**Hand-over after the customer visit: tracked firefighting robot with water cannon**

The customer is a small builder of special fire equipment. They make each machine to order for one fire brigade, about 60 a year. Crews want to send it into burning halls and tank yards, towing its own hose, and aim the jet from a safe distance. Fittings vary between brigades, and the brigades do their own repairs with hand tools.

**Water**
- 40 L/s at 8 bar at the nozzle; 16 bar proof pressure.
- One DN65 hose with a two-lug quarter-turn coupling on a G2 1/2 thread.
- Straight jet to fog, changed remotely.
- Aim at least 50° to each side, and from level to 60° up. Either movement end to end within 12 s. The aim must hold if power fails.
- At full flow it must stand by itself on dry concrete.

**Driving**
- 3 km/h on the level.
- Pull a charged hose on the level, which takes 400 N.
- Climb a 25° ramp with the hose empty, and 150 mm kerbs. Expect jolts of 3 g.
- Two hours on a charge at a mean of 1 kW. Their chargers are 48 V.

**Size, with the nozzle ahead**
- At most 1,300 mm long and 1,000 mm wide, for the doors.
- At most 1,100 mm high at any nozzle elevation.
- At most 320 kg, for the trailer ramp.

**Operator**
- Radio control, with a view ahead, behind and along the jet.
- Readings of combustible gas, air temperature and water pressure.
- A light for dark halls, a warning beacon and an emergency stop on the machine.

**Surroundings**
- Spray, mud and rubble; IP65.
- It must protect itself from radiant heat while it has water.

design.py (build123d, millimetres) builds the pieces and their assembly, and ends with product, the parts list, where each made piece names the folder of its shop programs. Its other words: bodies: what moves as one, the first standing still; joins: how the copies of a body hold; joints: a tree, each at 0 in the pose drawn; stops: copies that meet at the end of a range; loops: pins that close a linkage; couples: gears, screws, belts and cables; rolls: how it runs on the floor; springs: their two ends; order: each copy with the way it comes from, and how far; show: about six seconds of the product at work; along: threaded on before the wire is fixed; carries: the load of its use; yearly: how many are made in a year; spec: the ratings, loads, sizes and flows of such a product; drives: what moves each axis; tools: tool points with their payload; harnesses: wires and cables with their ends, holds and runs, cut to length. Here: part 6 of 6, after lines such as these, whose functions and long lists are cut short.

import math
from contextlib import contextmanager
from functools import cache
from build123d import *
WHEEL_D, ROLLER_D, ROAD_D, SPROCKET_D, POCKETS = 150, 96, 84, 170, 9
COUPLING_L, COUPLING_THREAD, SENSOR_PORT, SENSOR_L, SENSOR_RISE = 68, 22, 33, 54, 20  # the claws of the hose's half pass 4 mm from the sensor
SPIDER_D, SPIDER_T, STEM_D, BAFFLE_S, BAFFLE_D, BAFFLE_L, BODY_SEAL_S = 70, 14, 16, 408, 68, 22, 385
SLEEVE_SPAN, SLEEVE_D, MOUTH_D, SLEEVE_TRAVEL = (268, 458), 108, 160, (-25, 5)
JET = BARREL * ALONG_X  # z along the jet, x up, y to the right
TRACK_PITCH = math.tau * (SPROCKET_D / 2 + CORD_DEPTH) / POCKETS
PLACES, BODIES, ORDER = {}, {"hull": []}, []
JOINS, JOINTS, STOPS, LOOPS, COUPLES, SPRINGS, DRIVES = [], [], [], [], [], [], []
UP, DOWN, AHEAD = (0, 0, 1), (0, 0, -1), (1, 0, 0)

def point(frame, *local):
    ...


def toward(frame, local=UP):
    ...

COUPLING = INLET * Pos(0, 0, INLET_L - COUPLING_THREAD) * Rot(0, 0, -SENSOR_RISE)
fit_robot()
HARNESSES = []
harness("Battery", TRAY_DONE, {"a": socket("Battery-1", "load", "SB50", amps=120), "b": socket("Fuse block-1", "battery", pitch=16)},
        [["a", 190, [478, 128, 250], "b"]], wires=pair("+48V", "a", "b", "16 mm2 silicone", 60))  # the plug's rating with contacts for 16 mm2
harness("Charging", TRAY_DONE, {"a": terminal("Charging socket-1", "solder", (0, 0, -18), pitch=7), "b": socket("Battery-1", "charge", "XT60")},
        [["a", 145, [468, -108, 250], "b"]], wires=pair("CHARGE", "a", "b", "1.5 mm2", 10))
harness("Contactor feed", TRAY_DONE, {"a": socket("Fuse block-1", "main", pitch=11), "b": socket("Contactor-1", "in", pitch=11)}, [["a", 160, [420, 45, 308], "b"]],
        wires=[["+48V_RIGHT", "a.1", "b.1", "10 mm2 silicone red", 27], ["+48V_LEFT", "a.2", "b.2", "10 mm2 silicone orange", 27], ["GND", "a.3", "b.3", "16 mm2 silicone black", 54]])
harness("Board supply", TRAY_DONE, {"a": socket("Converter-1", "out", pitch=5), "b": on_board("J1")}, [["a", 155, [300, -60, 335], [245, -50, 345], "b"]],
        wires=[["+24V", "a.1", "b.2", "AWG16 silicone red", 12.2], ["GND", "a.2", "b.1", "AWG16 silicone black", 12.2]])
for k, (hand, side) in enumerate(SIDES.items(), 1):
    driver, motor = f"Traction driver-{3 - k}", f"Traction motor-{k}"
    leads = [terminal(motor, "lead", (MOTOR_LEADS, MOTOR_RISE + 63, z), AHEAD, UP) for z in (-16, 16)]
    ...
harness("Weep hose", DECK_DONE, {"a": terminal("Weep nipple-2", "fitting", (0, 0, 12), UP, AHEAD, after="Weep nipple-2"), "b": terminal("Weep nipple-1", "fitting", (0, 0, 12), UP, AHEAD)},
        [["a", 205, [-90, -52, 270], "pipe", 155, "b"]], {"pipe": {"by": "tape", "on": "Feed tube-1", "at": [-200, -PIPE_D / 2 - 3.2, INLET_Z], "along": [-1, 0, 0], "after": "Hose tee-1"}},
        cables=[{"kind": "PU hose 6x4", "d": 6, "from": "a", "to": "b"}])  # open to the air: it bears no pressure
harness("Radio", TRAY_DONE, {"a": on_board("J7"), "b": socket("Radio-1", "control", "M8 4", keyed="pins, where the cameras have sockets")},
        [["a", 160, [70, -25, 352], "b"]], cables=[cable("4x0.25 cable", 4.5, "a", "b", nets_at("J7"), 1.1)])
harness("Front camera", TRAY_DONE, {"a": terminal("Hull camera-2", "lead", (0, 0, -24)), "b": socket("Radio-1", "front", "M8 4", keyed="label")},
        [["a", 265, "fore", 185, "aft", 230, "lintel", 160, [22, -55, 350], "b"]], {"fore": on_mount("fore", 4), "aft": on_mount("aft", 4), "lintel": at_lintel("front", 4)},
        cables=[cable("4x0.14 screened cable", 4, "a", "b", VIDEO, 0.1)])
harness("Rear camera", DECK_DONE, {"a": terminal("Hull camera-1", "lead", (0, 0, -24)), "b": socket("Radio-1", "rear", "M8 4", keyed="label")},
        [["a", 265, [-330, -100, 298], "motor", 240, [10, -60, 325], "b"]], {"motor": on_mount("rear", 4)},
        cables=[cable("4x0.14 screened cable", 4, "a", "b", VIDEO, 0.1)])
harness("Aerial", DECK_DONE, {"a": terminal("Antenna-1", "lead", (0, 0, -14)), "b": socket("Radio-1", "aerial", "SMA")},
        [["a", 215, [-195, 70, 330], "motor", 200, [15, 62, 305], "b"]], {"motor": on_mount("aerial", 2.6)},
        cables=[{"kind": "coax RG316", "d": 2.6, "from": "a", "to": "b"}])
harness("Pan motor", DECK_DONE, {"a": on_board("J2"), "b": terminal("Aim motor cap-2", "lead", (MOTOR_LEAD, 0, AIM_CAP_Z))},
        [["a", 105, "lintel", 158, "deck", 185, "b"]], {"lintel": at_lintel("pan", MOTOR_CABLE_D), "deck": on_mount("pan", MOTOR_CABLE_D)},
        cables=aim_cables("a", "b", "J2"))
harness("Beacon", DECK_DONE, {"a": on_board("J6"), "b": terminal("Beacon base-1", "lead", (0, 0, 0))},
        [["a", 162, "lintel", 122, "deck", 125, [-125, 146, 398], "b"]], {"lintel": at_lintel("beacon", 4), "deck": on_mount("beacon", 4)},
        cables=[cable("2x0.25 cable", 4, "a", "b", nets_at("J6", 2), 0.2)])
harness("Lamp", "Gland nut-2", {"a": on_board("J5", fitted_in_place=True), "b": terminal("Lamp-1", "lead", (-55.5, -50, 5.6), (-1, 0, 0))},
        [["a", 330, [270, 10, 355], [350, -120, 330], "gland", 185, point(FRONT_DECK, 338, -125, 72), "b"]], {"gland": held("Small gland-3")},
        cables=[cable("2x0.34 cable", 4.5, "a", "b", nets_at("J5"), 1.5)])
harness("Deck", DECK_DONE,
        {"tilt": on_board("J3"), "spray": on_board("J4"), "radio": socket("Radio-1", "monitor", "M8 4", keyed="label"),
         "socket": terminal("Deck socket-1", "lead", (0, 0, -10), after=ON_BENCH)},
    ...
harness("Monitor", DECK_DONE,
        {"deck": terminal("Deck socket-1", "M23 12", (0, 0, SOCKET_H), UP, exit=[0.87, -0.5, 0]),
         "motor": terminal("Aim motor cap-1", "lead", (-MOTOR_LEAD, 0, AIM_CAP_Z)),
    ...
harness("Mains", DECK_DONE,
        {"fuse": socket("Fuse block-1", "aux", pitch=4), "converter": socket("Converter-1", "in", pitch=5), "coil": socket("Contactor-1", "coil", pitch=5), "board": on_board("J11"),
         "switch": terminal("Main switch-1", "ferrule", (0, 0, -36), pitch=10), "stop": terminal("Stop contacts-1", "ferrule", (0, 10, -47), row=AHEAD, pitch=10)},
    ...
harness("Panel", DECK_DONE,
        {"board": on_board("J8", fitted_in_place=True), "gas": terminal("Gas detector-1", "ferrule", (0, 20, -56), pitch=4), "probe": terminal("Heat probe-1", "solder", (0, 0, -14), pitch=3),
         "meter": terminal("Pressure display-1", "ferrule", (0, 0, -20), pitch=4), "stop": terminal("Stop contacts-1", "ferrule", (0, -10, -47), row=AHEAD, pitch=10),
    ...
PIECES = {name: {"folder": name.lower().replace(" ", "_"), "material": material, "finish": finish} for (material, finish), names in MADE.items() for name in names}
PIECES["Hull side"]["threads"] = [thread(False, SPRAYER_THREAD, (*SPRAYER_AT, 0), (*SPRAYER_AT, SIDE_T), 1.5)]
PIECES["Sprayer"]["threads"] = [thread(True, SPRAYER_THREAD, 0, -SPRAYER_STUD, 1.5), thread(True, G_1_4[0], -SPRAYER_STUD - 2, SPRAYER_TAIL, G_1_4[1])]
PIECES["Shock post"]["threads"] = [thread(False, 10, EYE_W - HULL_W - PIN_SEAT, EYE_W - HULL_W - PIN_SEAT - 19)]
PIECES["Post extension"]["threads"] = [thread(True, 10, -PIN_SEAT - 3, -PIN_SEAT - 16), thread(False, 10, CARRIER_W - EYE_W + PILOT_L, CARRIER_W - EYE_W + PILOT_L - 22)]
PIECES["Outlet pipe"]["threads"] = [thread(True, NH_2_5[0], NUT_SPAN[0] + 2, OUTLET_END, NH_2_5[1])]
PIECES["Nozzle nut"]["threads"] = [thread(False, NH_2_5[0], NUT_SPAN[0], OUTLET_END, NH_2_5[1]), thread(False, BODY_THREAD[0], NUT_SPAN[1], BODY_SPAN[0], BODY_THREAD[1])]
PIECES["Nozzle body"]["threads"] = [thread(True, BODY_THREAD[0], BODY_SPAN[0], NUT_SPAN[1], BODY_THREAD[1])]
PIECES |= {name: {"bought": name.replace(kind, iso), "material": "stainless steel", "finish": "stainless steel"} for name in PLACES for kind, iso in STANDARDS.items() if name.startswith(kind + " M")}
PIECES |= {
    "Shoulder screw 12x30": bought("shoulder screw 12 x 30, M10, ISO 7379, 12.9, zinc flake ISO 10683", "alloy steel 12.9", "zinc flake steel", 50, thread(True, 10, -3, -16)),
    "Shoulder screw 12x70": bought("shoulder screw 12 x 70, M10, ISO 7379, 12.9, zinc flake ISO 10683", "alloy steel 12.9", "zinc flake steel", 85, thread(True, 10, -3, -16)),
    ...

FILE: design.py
product = {
    "name": "Tracked firefighting robot with water monitor",
    "yearly": 60,
    "pieces": PIECES,
    "bodies": BODIES,
    "joins": JOINS,
    "joints": JOINTS,
    "stops": STOPS,
    "loops": LOOPS,
    "couples": COUPLES,
    "springs": SPRINGS,
    "drives": DRIVES,
    "rolls": {"along": [1, 0, 0], "wheels": []},
    "tools": [{"on": "Nozzle sleeve-1", "at": point(JET, 0, 0, SLEEVE_SPAN[1]), "payload_kg": 2}],  # the water in the barrel
    "carries": [{"on": ["Nozzle body-1"], "newtons": 1600, "way": toward(JET, DOWN)}],  # recoil of 40 L/s at 8 bar
    "harnesses": HARNESSES,
    "order": ORDER,
    "show": [
        {"move": {"right drive": 360, "left drive": 360, "roll": POCKETS * TRACK_PITCH}, "seconds": 1.5},
        {"move": {"pan": 50, "tilt": 40}, "seconds": 1.5},
        {"move": {"spray": SLEEVE_TRAVEL[0]}, "light": True, "seconds": 1},
        {"move": {"pan": -40, "tilt": -20}, "seconds": 2},
        {"move": {"pan": 0, "tilt": 0, "spray": 0}, "seconds": 1},
    ],
    "spec": {
        "grams": 295000,
        "size": [1155, 860, 870],
        "volts": 48,
        "watts": 1000,  # the mean of a mission
        "run_hours": 2,
        "flows": [{"of": "water", "bar": 8, "in": point(COUPLING, 0, 0, COUPLING_L - 10), "out": point(JET, 0, BAFFLE_D / 2 + 5, SLEEVE_SPAN[1] - 20), "bore": 5}],  # the bore is 60 or more up to the baffle's ring gap
        "loads": [{"in": "Loop tube-1", "bar": 16}, {"in": "Nozzle body-1", "bar": 16}],  # test pressure
        "mates": [["Inlet neck-1", "G2 1/2"]],
        "ip": 65,
    },
}
